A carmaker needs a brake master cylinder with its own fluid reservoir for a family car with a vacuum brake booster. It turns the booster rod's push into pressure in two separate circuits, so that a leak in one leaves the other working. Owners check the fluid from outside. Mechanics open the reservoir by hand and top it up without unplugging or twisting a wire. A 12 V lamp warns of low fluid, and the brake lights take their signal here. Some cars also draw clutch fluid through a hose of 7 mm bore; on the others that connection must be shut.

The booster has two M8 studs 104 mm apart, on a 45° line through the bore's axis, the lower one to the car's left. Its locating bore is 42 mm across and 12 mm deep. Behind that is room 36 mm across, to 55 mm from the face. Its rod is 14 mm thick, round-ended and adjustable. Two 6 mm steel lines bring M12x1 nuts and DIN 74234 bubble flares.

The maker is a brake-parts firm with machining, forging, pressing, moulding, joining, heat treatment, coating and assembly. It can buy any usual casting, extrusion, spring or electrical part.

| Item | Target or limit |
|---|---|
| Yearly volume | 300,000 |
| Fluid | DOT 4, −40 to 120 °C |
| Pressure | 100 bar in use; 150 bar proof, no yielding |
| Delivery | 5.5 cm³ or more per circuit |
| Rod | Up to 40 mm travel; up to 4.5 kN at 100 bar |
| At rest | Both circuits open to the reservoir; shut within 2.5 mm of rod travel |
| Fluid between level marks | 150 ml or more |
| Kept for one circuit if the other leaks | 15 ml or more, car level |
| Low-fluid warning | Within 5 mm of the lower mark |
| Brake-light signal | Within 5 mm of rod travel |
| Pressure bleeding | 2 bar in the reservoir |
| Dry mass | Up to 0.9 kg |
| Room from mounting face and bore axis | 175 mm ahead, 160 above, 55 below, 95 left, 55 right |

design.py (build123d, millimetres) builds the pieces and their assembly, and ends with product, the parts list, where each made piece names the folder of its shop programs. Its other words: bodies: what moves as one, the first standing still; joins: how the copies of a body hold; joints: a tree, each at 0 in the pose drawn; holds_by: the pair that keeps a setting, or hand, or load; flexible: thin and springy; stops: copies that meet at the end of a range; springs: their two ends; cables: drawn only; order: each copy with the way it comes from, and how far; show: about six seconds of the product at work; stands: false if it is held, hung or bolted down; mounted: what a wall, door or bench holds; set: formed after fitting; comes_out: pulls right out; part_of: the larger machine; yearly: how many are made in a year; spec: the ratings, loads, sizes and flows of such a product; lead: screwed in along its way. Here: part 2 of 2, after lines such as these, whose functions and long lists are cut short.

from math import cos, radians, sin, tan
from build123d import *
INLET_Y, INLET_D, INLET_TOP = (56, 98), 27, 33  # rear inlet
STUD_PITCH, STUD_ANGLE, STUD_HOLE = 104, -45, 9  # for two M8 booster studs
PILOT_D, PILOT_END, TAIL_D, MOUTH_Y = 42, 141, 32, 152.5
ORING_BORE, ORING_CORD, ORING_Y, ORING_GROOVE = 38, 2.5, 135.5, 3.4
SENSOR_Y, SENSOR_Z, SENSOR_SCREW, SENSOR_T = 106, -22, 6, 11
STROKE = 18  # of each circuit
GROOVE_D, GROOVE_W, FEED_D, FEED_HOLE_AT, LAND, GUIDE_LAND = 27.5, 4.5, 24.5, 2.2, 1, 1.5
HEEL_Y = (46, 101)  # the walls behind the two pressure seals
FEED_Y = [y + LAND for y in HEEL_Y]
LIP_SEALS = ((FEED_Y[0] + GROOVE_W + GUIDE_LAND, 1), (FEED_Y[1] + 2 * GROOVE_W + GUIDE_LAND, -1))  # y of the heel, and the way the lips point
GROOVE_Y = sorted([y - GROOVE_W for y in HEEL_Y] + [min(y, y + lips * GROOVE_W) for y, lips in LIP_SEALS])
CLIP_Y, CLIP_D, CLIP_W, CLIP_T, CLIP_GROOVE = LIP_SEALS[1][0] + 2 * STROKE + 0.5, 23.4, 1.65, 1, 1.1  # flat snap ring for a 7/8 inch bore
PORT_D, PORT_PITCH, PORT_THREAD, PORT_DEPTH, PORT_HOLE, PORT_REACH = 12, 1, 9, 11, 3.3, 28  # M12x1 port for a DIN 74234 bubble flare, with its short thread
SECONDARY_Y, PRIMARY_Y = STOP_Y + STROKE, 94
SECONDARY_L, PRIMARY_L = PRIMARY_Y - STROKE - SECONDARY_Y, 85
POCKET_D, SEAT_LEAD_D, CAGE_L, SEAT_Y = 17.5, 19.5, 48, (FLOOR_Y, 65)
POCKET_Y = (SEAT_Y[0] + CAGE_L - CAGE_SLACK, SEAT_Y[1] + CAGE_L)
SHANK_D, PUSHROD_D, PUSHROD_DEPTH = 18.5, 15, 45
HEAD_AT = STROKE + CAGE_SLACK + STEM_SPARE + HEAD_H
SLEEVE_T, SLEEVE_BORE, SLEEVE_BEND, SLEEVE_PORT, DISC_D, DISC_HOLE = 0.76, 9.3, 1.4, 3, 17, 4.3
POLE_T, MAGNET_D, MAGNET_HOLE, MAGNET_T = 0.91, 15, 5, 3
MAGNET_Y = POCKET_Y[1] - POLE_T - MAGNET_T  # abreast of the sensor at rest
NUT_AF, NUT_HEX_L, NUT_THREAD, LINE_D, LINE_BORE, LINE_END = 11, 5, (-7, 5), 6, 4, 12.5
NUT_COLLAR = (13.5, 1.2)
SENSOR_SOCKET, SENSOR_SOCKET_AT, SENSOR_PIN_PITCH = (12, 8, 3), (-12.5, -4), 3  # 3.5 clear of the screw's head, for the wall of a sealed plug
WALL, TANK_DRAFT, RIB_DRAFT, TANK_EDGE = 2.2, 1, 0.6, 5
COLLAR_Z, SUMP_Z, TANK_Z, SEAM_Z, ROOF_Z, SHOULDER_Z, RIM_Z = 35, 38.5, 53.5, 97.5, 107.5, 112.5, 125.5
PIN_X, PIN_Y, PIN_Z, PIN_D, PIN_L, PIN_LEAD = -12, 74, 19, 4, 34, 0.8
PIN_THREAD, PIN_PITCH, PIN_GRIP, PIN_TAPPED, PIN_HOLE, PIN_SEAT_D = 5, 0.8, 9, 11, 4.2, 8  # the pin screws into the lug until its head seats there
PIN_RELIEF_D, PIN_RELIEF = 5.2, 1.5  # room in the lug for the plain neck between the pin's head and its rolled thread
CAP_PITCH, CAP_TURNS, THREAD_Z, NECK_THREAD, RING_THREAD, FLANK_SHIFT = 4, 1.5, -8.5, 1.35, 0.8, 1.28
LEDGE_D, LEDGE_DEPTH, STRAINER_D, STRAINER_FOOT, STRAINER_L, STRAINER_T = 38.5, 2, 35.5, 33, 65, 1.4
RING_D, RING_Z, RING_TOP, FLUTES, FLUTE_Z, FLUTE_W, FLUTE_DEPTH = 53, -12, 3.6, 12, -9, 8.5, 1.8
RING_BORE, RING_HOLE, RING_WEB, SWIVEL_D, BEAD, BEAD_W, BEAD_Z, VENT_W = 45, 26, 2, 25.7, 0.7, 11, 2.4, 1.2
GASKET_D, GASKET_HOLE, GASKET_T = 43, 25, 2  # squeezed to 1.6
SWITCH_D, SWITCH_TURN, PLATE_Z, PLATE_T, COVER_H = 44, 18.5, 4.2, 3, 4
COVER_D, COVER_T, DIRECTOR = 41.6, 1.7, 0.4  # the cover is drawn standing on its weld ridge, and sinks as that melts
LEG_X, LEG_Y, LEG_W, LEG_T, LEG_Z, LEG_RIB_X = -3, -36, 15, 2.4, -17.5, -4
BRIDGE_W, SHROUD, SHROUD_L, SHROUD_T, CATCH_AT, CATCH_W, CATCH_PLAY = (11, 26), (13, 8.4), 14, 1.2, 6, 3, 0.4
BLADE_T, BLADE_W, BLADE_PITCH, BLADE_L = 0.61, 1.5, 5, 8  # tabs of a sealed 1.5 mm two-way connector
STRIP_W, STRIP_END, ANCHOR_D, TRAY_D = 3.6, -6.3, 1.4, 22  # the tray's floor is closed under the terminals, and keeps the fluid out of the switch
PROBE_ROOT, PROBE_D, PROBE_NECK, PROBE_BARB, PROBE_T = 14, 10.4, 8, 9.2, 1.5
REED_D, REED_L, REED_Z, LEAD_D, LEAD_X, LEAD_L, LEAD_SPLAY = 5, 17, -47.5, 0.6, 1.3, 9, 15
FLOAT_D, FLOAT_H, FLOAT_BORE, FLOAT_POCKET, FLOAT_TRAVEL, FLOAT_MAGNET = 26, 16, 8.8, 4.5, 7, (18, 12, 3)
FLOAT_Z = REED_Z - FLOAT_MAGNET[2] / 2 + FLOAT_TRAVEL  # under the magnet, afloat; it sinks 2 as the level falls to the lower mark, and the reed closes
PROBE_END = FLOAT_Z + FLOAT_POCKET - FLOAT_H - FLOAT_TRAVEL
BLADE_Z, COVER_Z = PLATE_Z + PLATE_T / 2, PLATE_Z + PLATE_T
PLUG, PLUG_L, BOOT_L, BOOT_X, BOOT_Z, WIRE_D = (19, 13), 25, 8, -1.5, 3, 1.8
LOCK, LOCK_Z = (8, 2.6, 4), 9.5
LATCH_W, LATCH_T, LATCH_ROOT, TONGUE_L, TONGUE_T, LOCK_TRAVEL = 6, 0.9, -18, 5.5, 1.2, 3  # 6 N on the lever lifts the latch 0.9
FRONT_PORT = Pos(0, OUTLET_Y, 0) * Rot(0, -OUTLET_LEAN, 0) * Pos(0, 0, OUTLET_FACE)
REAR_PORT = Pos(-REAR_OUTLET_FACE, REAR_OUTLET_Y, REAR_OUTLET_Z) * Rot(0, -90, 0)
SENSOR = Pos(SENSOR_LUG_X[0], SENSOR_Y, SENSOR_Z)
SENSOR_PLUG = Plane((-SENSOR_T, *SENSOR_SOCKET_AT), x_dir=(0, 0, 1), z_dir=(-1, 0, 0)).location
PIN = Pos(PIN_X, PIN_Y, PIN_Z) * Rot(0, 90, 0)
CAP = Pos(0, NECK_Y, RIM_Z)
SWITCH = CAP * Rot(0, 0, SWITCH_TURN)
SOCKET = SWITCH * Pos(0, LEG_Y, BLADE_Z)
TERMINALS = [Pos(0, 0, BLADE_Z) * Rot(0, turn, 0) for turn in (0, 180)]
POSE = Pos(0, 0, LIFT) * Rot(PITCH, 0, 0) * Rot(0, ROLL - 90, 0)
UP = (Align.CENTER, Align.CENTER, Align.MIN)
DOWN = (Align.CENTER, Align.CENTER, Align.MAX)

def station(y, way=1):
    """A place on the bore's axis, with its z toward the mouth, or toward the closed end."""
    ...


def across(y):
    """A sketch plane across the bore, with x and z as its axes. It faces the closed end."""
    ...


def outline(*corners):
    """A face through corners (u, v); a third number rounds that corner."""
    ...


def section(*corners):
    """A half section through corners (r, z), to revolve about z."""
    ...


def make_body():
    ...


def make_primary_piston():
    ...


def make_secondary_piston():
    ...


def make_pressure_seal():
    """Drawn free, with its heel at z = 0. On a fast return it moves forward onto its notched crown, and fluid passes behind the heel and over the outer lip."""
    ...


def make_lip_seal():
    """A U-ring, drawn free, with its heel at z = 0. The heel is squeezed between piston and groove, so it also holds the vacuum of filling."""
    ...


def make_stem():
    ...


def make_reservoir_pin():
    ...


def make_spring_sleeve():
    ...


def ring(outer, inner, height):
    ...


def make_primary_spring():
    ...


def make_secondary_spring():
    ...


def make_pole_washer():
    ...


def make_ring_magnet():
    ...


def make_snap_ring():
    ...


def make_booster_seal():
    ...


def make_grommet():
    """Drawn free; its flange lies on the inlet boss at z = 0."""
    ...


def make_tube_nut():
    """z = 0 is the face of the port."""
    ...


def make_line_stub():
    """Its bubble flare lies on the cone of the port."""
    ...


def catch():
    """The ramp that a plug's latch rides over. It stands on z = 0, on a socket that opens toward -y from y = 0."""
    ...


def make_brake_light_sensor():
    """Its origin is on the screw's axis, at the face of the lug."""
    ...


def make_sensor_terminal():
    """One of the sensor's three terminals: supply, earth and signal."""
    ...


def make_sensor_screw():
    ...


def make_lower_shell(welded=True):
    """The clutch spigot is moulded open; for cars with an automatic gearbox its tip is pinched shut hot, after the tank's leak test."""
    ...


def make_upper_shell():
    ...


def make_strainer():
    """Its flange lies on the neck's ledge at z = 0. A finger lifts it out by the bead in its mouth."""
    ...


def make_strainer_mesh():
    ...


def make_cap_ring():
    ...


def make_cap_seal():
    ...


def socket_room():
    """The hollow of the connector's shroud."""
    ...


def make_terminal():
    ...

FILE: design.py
def probe_bore():
    """Corners (r, z) of the dry hollow in the probe, from the top. The reed switch stands on its ledge."""
    wide, r, ledge = PROBE_D / 2 - PROBE_T, REED_D / 2, REED_Z - REED_L / 2
    return [(PROBE_ROOT / 2 - PROBE_T, BLADE_Z), (wide, FLOAT_Z + 4), (r + 0.25, FLOAT_Z + 1), (r + 0.1, ledge),
            (r - 0.4, ledge), (r - 0.5, PROBE_END - 1.5), (0, PROBE_END - 1.5)]

def make_switch_housing():
    hub, probe, neck = SWIVEL_D / 2, PROBE_D / 2, PROBE_NECK / 2
    rim, top = SWITCH_D / 2, BLADE_Z + SHROUD[1] / 2
    with BuildPart() as housing:
        # Plate with the closed probe on whose neck the float slides, the hub that snaps into the ring, and the lip that centres the cover and hides its weld
        revolve(section(*probe_bore(), (0, PROBE_END - 3), (neck - 0.6, PROBE_END - 3), (PROBE_BARB / 2, PROBE_END - 0.4), (PROBE_BARB / 2, PROBE_END),
                        (neck, PROBE_END), (neck, FLOAT_Z), (probe, FLOAT_Z), (PROBE_ROOT / 2, PLATE_Z, 0.6), (hub - 1.5, PLATE_Z, 0.6), (hub - 1.3, -3),
                        (hub - 0.5, -3), (hub - 0.07, -1.5), (hub, RING_TOP + 0.1), (hub + 2, RING_TOP + 0.1), (hub + 2, PLATE_Z),
                        (rim, PLATE_Z, 0.6), (rim, COVER_Z + 1, 0.5), (COVER_D / 2 + 0.15, COVER_Z + 1), (COVER_D / 2 + 0.1, COVER_Z),
                        (TRAY_D / 2 + 0.5, COVER_Z), (TRAY_D / 2, BLADE_Z)))
        bead = section((hub - 0.5, BEAD_Z), (hub - 0.5, BEAD_Z - 0.9), (hub, BEAD_Z - 0.9), (hub + BEAD, BEAD_Z - 0.1), (hub + BEAD, BEAD_Z))
        with BuildPart():
            revolve(bead)
            Box(SWITCH_D, BEAD_W, 2 * PLATE_Z, mode=Mode.INTERSECT)
        # The tank breathes through a slot behind the cap seal, half way round the swivel's gap, and out by a notch under the plate
        w = VENT_W / 2
        extrude(across(hub) * outline((w + 0.1, -3), (w, BEAD_Z), (-w, BEAD_Z), (-w - 0.1, -3)), 2, both=True, mode=Mode.SUBTRACT)
        with Locations((0, -hub - 1.5, PLATE_Z)):
            Box(2 * VENT_W, 3, 1, align=DOWN, mode=Mode.SUBTRACT)
        # Bridge, socket and the catch for the plug's latch
        tip, root = BRIDGE_W[0] / 2, BRIDGE_W[1] / 2
        extrude(Pos(0, 0, BLADE_Z) * outline((tip, LEG_Y), (root, 5 - rim), (-root, 5 - rim), (-tip, LEG_Y)), PLATE_T / 2, both=True)
        with BuildSketch(across(LEG_Y + LEG_T)), Locations((0, BLADE_Z)):
            RectangleRounded(*SHROUD, 3)
        extrude(amount=LEG_T + SHROUD_L)
        add(Pos(0, LEG_Y, top) * catch())
        # The ribbed leg reaches down toward the tank
        with BuildPart() as leg:
            with Locations((LEG_X, LEG_Y + LEG_T / 2, BLADE_Z)):
                Box(LEG_W, LEG_T, BLADE_Z - LEG_Z, align=DOWN)
            with Locations((LEG_RIB_X, LEG_Y, BLADE_Z)):
                Box(1.6, 2, BLADE_Z - LEG_Z, align=DOWN)
            draft(leg.faces().filter_by(Axis.Z, reverse=True), Plane.XY.offset(BLADE_Z), -RIB_DRAFT)
        add([socket_room(), *(place * make_terminal() for place in TERMINALS)], mode=Mode.SUBTRACT)
    return housing.part


def make_switch_cover():
    """A 60 degree ridge under its rim directs the ultrasonic weld."""
    r, room, foot = COVER_D / 2, COVER_H - COVER_T, DIRECTOR * tan(radians(30))
    ridge = [(r - 1.1 - foot, 0), (r - 1.1, -DIRECTOR), (r - 0.9, -DIRECTOR), (r - 0.9 + foot, 0)]
    with BuildPart() as cover:
        revolve(section((r, 0), (r - 0.5, COVER_H, 2.5), (0, COVER_H), (0, room), (r - 2.1, room, 0.8), (r - 1.8, 0), *ridge))
    return cover.part


def make_reed_switch():
    """A glass reed, potted in a barrel, with its contacts at z = 0. Both leads leave at the top."""
    with BuildPart() as reed:
        Cylinder(REED_D / 2, REED_L)
    return reed.part


def make_reed_lead():
    """One of the reed's two stiff leads. It rises through the probe, and is bent over on to its terminal."""
    root, top = REED_Z + REED_L / 2, BLADE_Z + (BLADE_T + LEAD_D) / 2
    with BuildPart() as lead:
        with BuildLine(Plane.YZ):
            FilletPolyline((0, root), (0, top), (-LEAD_L, top), radius=2 * LEAD_D)
        with BuildSketch(Plane.XY.offset(root)):
            Circle(LEAD_D / 2)
        sweep()
    return lead.part


def make_float_magnet():
    return ring(*FLOAT_MAGNET)


def make_float():
    """The magnet lies at z = 0, under three lips."""
    r, pocket, held, top, low = FLOAT_D / 2, FLOAT_MAGNET[0] / 2, FLOAT_MAGNET[2], FLOAT_POCKET, FLOAT_POCKET - FLOAT_H
    with BuildPart() as part:
        revolve(section((FLOAT_BORE / 2, 0), (pocket, 0), (pocket, held), (pocket + 0.2, top), (r - 0.3, top, 2.5), (r, 0), (r - 0.3, low, 3), (FLOAT_BORE / 2, low)))
        for place in PolarLocations(0, 3):
            revolve(place * section((pocket, held), (pocket - 0.5, held + 0.3), (pocket + 0.2, top), (pocket + 1, held)), revolution_arc=30)
    return part.part

def make_harness_plug():
    """Its origin is at the root of the blades."""
    top, under, pad, rear = PLUG[1] / 2, SHROUD[1] / 2 + 0.2, LOCK_Z + TONGUE_T, LOCK[1] + 0.4 - PLUG_L
    with BuildPart() as plug:
        with BuildSketch(across(-1.2)):
            RectangleRounded(*PLUG, 4.5)
        extrude(amount=PLUG_L - 1.2)
        fillet(plug.edges().group_by(Axis.Y)[0], 1)
        with Locations(Pos(BOOT_X, 0, BOOT_Z) * station(-PLUG_L + 1, -1)):
            Cone(5.2, 4.3, BOOT_L + 1, align=UP)
        # Latch and lock lie between two guards, in whose slots the lock's pegs run
        guards = outline((-PLUG_L, top - 1), (-PLUG_L, top + 7.5), (5 - PLUG_L, top + 7.5, 1), (9 - PLUG_L, top + 2.5), (18 - PLUG_L, top - 1))
        extrude(Plane.YZ * guards, LOCK[0] / 2 + 1.6, both=True)
        room = outline((0, under - 0.8), (0, 3 * top), (-PLUG_L, 3 * top), (-PLUG_L, LOCK_Z), (LATCH_ROOT, LOCK_Z), (LATCH_ROOT, under - 0.8))
        extrude(Plane.YZ * room, LOCK[0] / 2 + 0.2, both=True, mode=Mode.SUBTRACT)
        with Locations((0, TONGUE_L - PLUG_L, LOCK_Z)):
            Box(PLUG[0], LOCK_TRAVEL + TONGUE_T, TONGUE_T + 0.1, align=(Align.CENTER, Align.MAX, Align.MIN), mode=Mode.SUBTRACT)
        # Room for the shroud, and the side windows
        with BuildSketch(across(0)):
            RectangleRounded(SHROUD[0] + 0.4, SHROUD[1] + 0.4, 3.2)
            RectangleRounded(SHROUD[0] - 3, SHROUD[1] - 3, 1.6, mode=Mode.SUBTRACT)
        extrude(amount=SHROUD_L, mode=Mode.SUBTRACT)
        with Locations([(side * PLUG[0] / 2, 8 - PLUG_L, 0) for side in (1, -1)]):
            Box(3, 3, 9, mode=Mode.SUBTRACT)
        # The latch is a leaf with a window for the catch. A thumb lever runs back from it, past its root, and lifts it
        leaf = under + LATCH_T
        latch = outline((LATCH_ROOT, under), (-3, under), (-3, leaf), (-10, leaf), (-15.3, pad + 1.6), (rear, pad + 1.6), (rear, pad),
                        (-16, pad), (-11.8, leaf), (LATCH_ROOT, leaf))
        extrude(Plane.YZ * latch, LATCH_W / 2, both=True)
        with Locations((0, CATCH_PLAY - CATCH_AT - 2, under)):
            Box(CATCH_W + 0.4, 4, LATCH_T, align=UP, mode=Mode.SUBTRACT)
        # Contact slots, and the wires' way out through the boot
        with Locations([(side * BLADE_PITCH / 2, 0, 0) for side in (1, -1)]):
            Box(BLADE_W + 0.2, 2 * BLADE_L, BLADE_T, mode=Mode.SUBTRACT)
            with Locations(station(-BLADE_L, -1)):
                Cylinder(WIRE_D / 2, 10, align=UP, mode=Mode.SUBTRACT)
        with Locations((0, 6 - PLUG_L, 0.3)):
            Box(9, 7, 4.8, mode=Mode.SUBTRACT)
        with Locations(Pos(BOOT_X, 0, BOOT_Z) * station(-PLUG_L + 4, -1)):
            Cylinder(3.4, BOOT_L + 4, align=UP, mode=Mode.SUBTRACT)
    return plug.part


def make_plug_lock():
    """Its tongue lies under the thumb lever and blocks it, until the lock is drawn back."""
    forward = (Align.CENTER, Align.MIN, Align.MIN)
    with BuildPart() as lock:
        Box(*LOCK, align=forward)
        fillet(lock.edges().filter_by(Axis.Y).group_by(Axis.Z)[-1], 1)
        Box(LOCK[0], TONGUE_L, TONGUE_T, align=forward)
        with Locations((0, TONGUE_L - TONGUE_T)):
            Box(LOCK[0] + 2, TONGUE_T, TONGUE_T, align=forward)
    return lock.part


def at(x, y, z, frame=Location()):
    return list((POSE * frame * Pos(x, y, z)).position)


def way(x, y, z, frame=Location()):
    return list(Vector(at(x, y, z, frame)) - Vector(at(0, 0, 0, frame)))


def wire(side, finish):
    """One lead of the car's harness, from its blade out through the plug's boot."""
    x, end = BOOT_X + side * WIRE_D / 2, -PLUG_L - BOOT_L
    path = [((side * BLADE_PITCH / 2, -BLADE_L, 0), (0, -1, 0)), ((side * BLADE_PITCH / 2, 8 - PLUG_L, 0), (0, -1, 0)),
            ((x, -PLUG_L - 2, BOOT_Z), (0, -1, 0)), ((x + 0.5, end - 5, BOOT_Z - 13), (0, -0.2, -1))]
    return {"d": WIRE_D, "finish": finish, "through": [["switch", at(*p, SOCKET), way(*d, SOCKET)] for p, d in path]}


if __name__ == "__main__":
    seal, sleeve, stem, washer = make_lip_seal(), make_spring_sleeve(), make_stem(), make_pole_washer()
    cup, grommet, terminal, blade = make_pressure_seal(), make_grommet(), make_terminal(), make_sensor_terminal()
    assembly = Compound(children=[
        POSE * make_body(),  # Body-1
        *[POSE * station(y, -1) * cup for y in HEEL_Y],  # Pressure seal
        *[POSE * station(y, lips) * seal for y, lips in LIP_SEALS],  # Lip seal
        POSE * station(SECONDARY_Y) * make_secondary_piston(),  # Secondary piston-1
        POSE * station(PRIMARY_Y) * make_primary_piston(),  # Primary piston-1
        *[POSE * station(y) * sleeve for y in SEAT_Y],  # Spring sleeve
        *[POSE * station(y - CAGE_L + HEAD_AT) * stem for y in POCKET_Y],  # Stem
        POSE * station(SEAT_Y[0] + SLEEVE_T) * make_secondary_spring(),  # Secondary spring-1
        POSE * station(SEAT_Y[1] + SLEEVE_T) * make_primary_spring(),  # Primary spring-1
        *[POSE * station(y) * washer for y in (MAGNET_Y + MAGNET_T, MAGNET_Y - POLE_T)],  # Pole washer
        POSE * station(MAGNET_Y) * make_ring_magnet(),  # Ring magnet-1
        POSE * station(CLIP_Y) * make_snap_ring(),  # Snap ring-1
        POSE * station(ORING_Y) * make_booster_seal(),  # Booster seal-1
        POSE * SENSOR * make_brake_light_sensor(),  # Brake light sensor-1
        *[POSE * SENSOR * SENSOR_PLUG * Pos(n * SENSOR_PIN_PITCH, 0) * blade for n in (-1, 0, 1)],  # Sensor terminal
        POSE * SENSOR * Pos(-SENSOR_T, 0, 0) * Rot(0, -90, 0) * make_sensor_screw(),  # Sensor screw-1
        POSE * FRONT_PORT * make_line_stub(),  # Line stub-1
        POSE * FRONT_PORT * make_tube_nut(),  # Tube nut-1
        *[POSE * Pos(0, y, INLET_TOP) * grommet for y in INLET_Y],  # Grommet
        POSE * make_lower_shell(),  # Lower shell-1
        POSE * make_upper_shell(),  # Upper shell-1
        POSE * PIN * make_reservoir_pin(),  # Reservoir pin-1
        POSE * CAP * Pos(0, 0, -LEDGE_DEPTH) * make_strainer(),  # Strainer-1
        POSE * CAP * Pos(0, 0, STRAINER_T - STRAINER_L - LEDGE_DEPTH) * make_strainer_mesh(),  # Strainer mesh-1
        POSE * CAP * make_cap_ring(),  # Cap ring-1
        POSE * CAP * Pos(0, 0, RING_TOP - RING_WEB - GASKET_T) * make_cap_seal(),  # Cap seal-1
        POSE * SWITCH * make_switch_housing(),  # Switch housing-1
        *[POSE * SWITCH * place * terminal for place in TERMINALS],  # Terminal
        POSE * SWITCH * Pos(0, 0, COVER_Z + DIRECTOR) * make_switch_cover(),  # Switch cover-1
        POSE * SWITCH * Pos(0, 0, REED_Z) * make_reed_switch(),  # Reed switch-1
        *[POSE * SWITCH * Pos(side * LEAD_X, 0) * Rot(0, 0, side * LEAD_SPLAY) * make_reed_lead() for side in (1, -1)],  # Reed lead
        POSE * SWITCH * Pos(0, 0, FLOAT_Z) * make_float(),  # Float-1
        POSE * SWITCH * Pos(0, 0, FLOAT_Z) * make_float_magnet(),  # Float magnet-1
        POSE * SOCKET * make_harness_plug(),  # Harness plug-1
        POSE * SOCKET * Pos(0, -PLUG_L, LOCK_Z) * make_plug_lock(),  # Plug lock-1
    ])

FORWARD, BACK, TOP, BOTTOM, SIDE = way(0, -1, 0), way(0, 1, 0), way(0, 0, 1), way(0, 0, -1), way(-1, 0, 0)
REED = "potted reed switch 5 x 17 with two solid leads, normally open, closing at 6 mT, 12 V 0.5 A"
product = {
    "name": "Tandem brake master cylinder with reservoir",
    "yearly": 300000,
    "part_of": "car brake booster",
    "stands": False,
    "mounted": ["Body-1"],
    "pieces": {
        "Body": {"folder": "body", "material": "aluminium A356", "finish": "#85858b anodised aluminium",  # heat treated to T6: 210 MPa yield, against 155 at proof pressure
                 "threads": [{"male": False, "d": PIN_THREAD, "pitch": PIN_PITCH, "from": [PIN_X + PIN_RELIEF, PIN_Y, PIN_Z], "to": [PIN_X + PIN_TAPPED, PIN_Y, PIN_Z]}]},
        "Primary piston": {"folder": "primary_piston", "material": "aluminium 6061-T6", "finish": "anodised aluminium"},
        "Secondary piston": {"folder": "secondary_piston", "material": "aluminium 6061-T6", "finish": "anodised aluminium"},
        "Pressure seal": {"folder": "pressure_seal", "material": "rubber EPDM", "finish": "black rubber"},  # 80 Shore A
        "Lip seal": {"folder": "lip_seal", "material": "rubber EPDM", "finish": "black rubber"},
        "Primary spring": {"folder": "primary_spring", "material": "spring steel", "finish": "steel"},  # EN 10270-1 DH wire, preset
        "Secondary spring": {"folder": "secondary_spring", "material": "spring steel", "finish": "steel"},
        "Spring sleeve": {"folder": "spring_sleeve", "material": "steel DC01", "finish": "steel"},
        "Stem": {"folder": "stem", "material": "stainless steel 304", "finish": "stainless steel"},
        "Pole washer": {"folder": "pole_washer", "material": "steel DC01", "finish": "steel"},
        "Grommet": {"folder": "grommet", "material": "rubber EPDM", "finish": "black rubber"},
        "Lower shell": {"folder": "lower_shell", "material": "PP", "finish": "#d9dacd plastic", "set": True},
        "Upper shell": {"folder": "upper_shell", "material": "PP", "finish": "#d0d6d1 plastic"},
        "Reservoir pin": {"folder": "reservoir_pin", "material": "cold-heading steel C10C", "finish": "yellow zinc",
                          "threads": [{"male": True, "d": PIN_THREAD, "pitch": PIN_PITCH, "from": [0, 0, PIN_GRIP], "to": [0, 0, 1.5 * PIN_PITCH]}]},
        "Strainer": {"folder": "strainer", "material": "PP", "finish": "white plastic"},
        "Strainer mesh": {"folder": "strainer_mesh", "material": "PP", "finish": "white plastic"},  # woven, with 0.2 mm openings; drawn as a plain disc
        "Cap ring": {"folder": "cap_ring", "material": "PP", "finish": "#2e3035 plastic"},
        "Cap seal": {"folder": "cap_seal", "material": "rubber EPDM", "finish": "black rubber"},
        "Switch housing": {"folder": "switch_housing", "material": "PP-GF30", "finish": "#2e3035 plastic"},
        "Switch cover": {"folder": "switch_cover", "material": "PP-GF30", "finish": "#2e3035 plastic"},
        "Terminal": {"folder": "terminal", "material": "brass C260", "finish": "tin"},
        "Float": {"folder": "float", "material": "foam", "finish": "black foam"},  # closed-cell PP of 0.25 g/cm3
        "Ring magnet": {"bought": "ring magnet 15 x 5 x 3, N35SH", "material": "neodymium", "finish": "nickel", "grams": 3.5},
        "Float magnet": {"bought": "ferrite ring magnet 18 x 12 x 3, Y30, axial", "material": "ferrite", "finish": "#3a3a3c ferrite", "grams": 2.1},
        "Reed switch": {"bought": REED, "material": "PBT-GF30", "finish": "black plastic", "grams": 0.6},
        "Reed lead": {"bought": REED, "material": "copper", "finish": "tin", "grams": 0.1},
        "Snap ring": {"bought": "flat snap ring for a 7/8 inch bore, 1.65 x 1", "material": "spring steel", "finish": "blackened steel", "grams": 0.8, "flexible": True},
        "Booster seal": {"bought": "ORING 38x2.5"},
        "Brake light sensor": {"bought": "Hall brake light sensor 12 V", "material": "PBT-GF30", "finish": "black plastic", "grams": 12},  # the car's harness plugs into its socket
        "Sensor terminal": {"bought": "Hall brake light sensor 12 V", "material": "brass C260", "finish": "tin", "grams": 0.05},
        "Sensor screw": {"bought": "ISO4762 M6x20"},  # zinc plated, with a thread-locking patch
        "Tube nut": {"bought": "brake tube nut M12x1", "material": "steel", "finish": "#6f6f74 steel", "grams": 12,
                     "threads": [{"male": True, "d": PORT_D, "pitch": PORT_PITCH, "from": [0, 0, NUT_THREAD[1] - NUT_COLLAR[1]], "to": [0, 0, NUT_THREAD[0]]}]},
        "Line stub": {"bought": "flared steel brake line 6 mm", "material": "steel", "finish": "blackened steel", "grams": 4},
        "Harness plug": {"bought": "sealed two-way harness plug 12 V", "material": "PA6-GF30", "finish": "#2e3035 plastic", "grams": 6},
        "Plug lock": {"bought": "sealed two-way harness plug 12 V", "material": "PA6-GF30", "finish": "#8c2f36 plastic", "grams": 0.3},
    },
    "bodies": {
        "frame": ["Body-1"],
        "secondary": ["Secondary piston-1", "Stem-1", "Spring sleeve-2"],
        "primary": ["Primary piston-1", "Stem-2", "Ring magnet-1", "Pole washer-1", "Pole washer-2"],
        "cap": ["Cap ring-1"],
        "switch": ["Switch housing-1", "Switch cover-1", "Terminal-1", "Terminal-2", "Cap seal-1", "Reed switch-1", "Reed lead-1", "Reed lead-2", "Harness plug-1"],
        "lock": ["Plug lock-1"],
        "float": ["Float-1", "Float magnet-1"],
    },
    "joins": [
        ["Stem-1", "Secondary piston-1", "press"],
        ["Stem-2", "Primary piston-1", "press"],
        ["Upper shell-1", "Lower shell-1", "weld"],  # hot plate, located by the welder's nests
        ["Switch cover-1", "Switch housing-1", "weld"],  # ultrasonic
        ["Strainer mesh-1", "Strainer-1", "weld"],  # by a heated punch
        ["Switch housing-1", "Terminal-1", "overmould"],
        ["Switch housing-1", "Terminal-2", "overmould"],
        ["Reed lead-1", "Terminal-1", "solder"],
        ["Reed lead-2", "Terminal-2", "solder"],
        ["Float magnet-1", "Float-1", "snap"],
        ["Strainer-1", "Upper shell-1", "snap"],
        ["Cap ring-1", "Switch housing-1", "snap"],
        ["Harness plug-1", "Switch housing-1", "snap"],
    ],
    "joints": [
        # Both pistons slide in the body. The primary's stroke is counted from the secondary, and the pushrod travels their sum
        {"name": "secondary stroke", "type": "slide", "on": "frame", "moves": "secondary", "at": at(0, FEED_Y[0], 0), "axis": FORWARD, "range": [0, STROKE]},
        {"name": "primary stroke", "type": "slide", "on": "secondary", "moves": "primary", "at": at(0, FEED_Y[1], 0), "axis": FORWARD, "range": [0, STROKE]},
        {"name": "cap", "type": "screw", "on": "frame", "moves": "cap", "at": at(0, 0, 0, CAP), "axis": TOP, "pitch": CAP_PITCH, "range": [0, 720], "comes_out": True,
         "holds_by": ["Cap seal-1", "Upper shell-1"]},
        {"name": "swivel", "type": "hinge", "on": "cap", "moves": "switch", "at": at(0, 0, RING_TOP, CAP), "axis": TOP, "holds_by": ["Cap seal-1", "Cap ring-1"]},
        {"name": "level", "type": "slide", "on": "switch", "moves": "float", "at": at(0, 0, FLOAT_Z, CAP), "axis": BOTTOM, "range": [0, FLOAT_TRAVEL], "holds_by": "load"},
        {"name": "plug lock", "type": "slide", "on": "switch", "moves": "lock", "at": at(0, -PLUG_L, LOCK_Z, SOCKET), "axis": way(0, -1, 0, SOCKET),
         "range": [0, LOCK_TRAVEL], "holds_by": ["Plug lock-1", "Harness plug-1"]},
    ],
    "stops": [
        {"joint": "secondary stroke", "at": 0, "between": ["Primary piston-1", "Snap ring-1"]},
        {"joint": "secondary stroke", "at": STROKE, "between": ["Secondary piston-1", "Body-1"]},
        {"joint": "primary stroke", "at": 0, "between": ["Stem-2", "Spring sleeve-2"]},
        {"joint": "primary stroke", "at": STROKE, "between": ["Primary piston-1", "Secondary piston-1"]},
        {"joint": "level", "at": 0, "between": ["Float-1", "Switch housing-1"]},
        {"joint": "level", "at": FLOAT_TRAVEL, "between": ["Float-1", "Switch housing-1"]},
        *[{"joint": "plug lock", "at": end, "between": ["Plug lock-1", "Harness plug-1"]} for end in (0, LOCK_TRAVEL)],
    ],
    "springs": [
        {"copy": "Secondary spring-1", "from": ["frame", at(0, SEAT_Y[0] + SLEEVE_T, 0)], "to": ["secondary", at(0, POCKET_Y[0], 0)]},
        {"copy": "Primary spring-1", "from": ["secondary", at(0, SEAT_Y[1] + SLEEVE_T, 0)], "to": ["primary", at(0, MAGNET_Y - POLE_T, 0)]},
    ],
    "cables": [wire(1, "#a8734f plastic"), wire(-1, "#4673a0 plastic")],
    "order": [
        {"put": ["Body-1"]},
        # A tool folds each seal and lets it open in its groove
        *[{"put": [copy], "from": BACK, "travel": MOUTH_Y + GROOVE_W - y}
          for copy, y in zip(("Pressure seal-1", "Lip seal-1", "Pressure seal-2", "Lip seal-2"), GROOVE_Y)],
        {"group": "secondary pack", "steps": [
            {"put": ["Secondary piston-1"]},
            *[{"put": [copy], "from": FORWARD, "travel": 60} for copy in ("Secondary spring-1", "Spring sleeve-1", "Stem-1")]]},
        {"put": ["@secondary pack"], "from": BACK, "travel": 150},
        {"group": "primary pack", "steps": [
            {"put": ["Primary piston-1"]},
            *[{"put": [copy], "from": FORWARD, "travel": 60}
              for copy in ("Pole washer-1", "Ring magnet-1", "Pole washer-2", "Primary spring-1", "Spring sleeve-2", "Stem-2")]]},
        {"put": ["@primary pack"], "from": BACK, "travel": 95},  # with silicone grease on its guide, behind the rear seal
        {"put": ["Snap ring-1"], "from": BACK, "travel": 35},
        {"group": "tank", "steps": [
            {"put": ["Lower shell-1"]},
            {"put": ["Upper shell-1"], "from": TOP, "travel": 20}]},
        {"put": ["Grommet-1", "Grommet-2"], "from": TOP, "travel": 15},
        {"put": ["@tank"], "from": TOP, "travel": 35},
        {"put": ["Reservoir pin-1"], "from": SIDE, "travel": 50},
        {"group": "filter", "steps": [{"put": ["Strainer-1"]}, {"put": ["Strainer mesh-1"], "from": TOP, "travel": 70}]},
        {"put": ["@filter"], "from": TOP, "travel": 70},
        {"group": "buoy", "steps": [{"put": ["Float-1"]}, {"put": ["Float magnet-1"], "from": TOP, "travel": 10}]},
        {"group": "cap", "steps": [
            {"put": ["Terminal-1", "Terminal-2"]},
            {"put": ["Switch housing-1"], "from": TOP, "travel": 30},  # moulded round the terminals
            {"put": ["Reed switch-1", "Reed lead-1", "Reed lead-2"], "from": TOP, "travel": 70},
            {"put": ["Switch cover-1"], "from": TOP, "travel": 10},
            *[{"put": [copy], "from": BOTTOM, "travel": 70} for copy in ("Cap ring-1", "Cap seal-1", "@buoy")]]},
        {"put": ["@cap"], "path": [way(0, 0, 2 * CAP_PITCH), way(0, 0, 65)], "lead": CAP_PITCH, "at": at(0, 0, 0, CAP)},
        {"put": ["Brake light sensor-1", "Sensor terminal-1", "Sensor terminal-2", "Sensor terminal-3"], "from": SIDE, "travel": 30},
        {"put": ["Sensor screw-1"], "from": SIDE, "travel": 30},
        {"put": ["Booster seal-1"], "from": BACK, "travel": 50},
        {"group": "line", "steps": [{"put": ["Line stub-1"]}, {"put": ["Tube nut-1"], "from": way(0, 0, 1, FRONT_PORT), "travel": 25}]},
        {"put": ["@line"], "path": [way(0, 0, 14, FRONT_PORT), way(0, -30, 0)]},
        {"put": ["Harness plug-1", "Plug lock-1"], "from": way(0, -1, 0, SOCKET), "travel": 20},
    ],
    "show": [
        {"move": {"secondary stroke": STROKE, "primary stroke": STROKE}, "seconds": 1.5},
        {"move": {"secondary stroke": 0, "primary stroke": 0}, "seconds": 1},
        {"move": {"level": FLOAT_TRAVEL}, "seconds": 0.5},
        {"move": {"cap": 720, "swivel": -720}, "seconds": 1.5},
        {"move": {"cap": 0, "swivel": 0, "level": 0}, "seconds": 1.5},
    ],

    "spec": {
        "volts": 12,
        "grams": 700,
        "mates": [["Body-1", "M12x1"], ["Body-1", f"holes {STUD_PITCH}"]],
        # Proof pressure, the rod's push that makes it, pressure bleeding, and a hand on the cap
        "loads": [{"in": "Body-1", "bar": 150}, {"on": "Primary piston-1", "newtons": 5950, "way": FORWARD, "at": at(0, PRIMARY_Y + PRIMARY_L - PUSHROD_DEPTH, 0)},
                  {"in": "Lower shell-1", "bar": 2}, {"joint": "cap", "newton_metres": 2}],
        # At rest each circuit is open from the tank to its outlet; it is shut within 2.5 mm of stroke
        "flows": [{"of": "brake fluid", "bar": 2, "in": at(0, y, COLLAR_Z), "out": at(0, 0, -PORT_DEPTH, port), "open": {joint: 0}, "shut": {joint: 2.5}, "bore": 1}
                  for y, port, joint in zip(INLET_Y, (FRONT_PORT, REAR_PORT), ("secondary stroke", "primary stroke"))],
    },
}
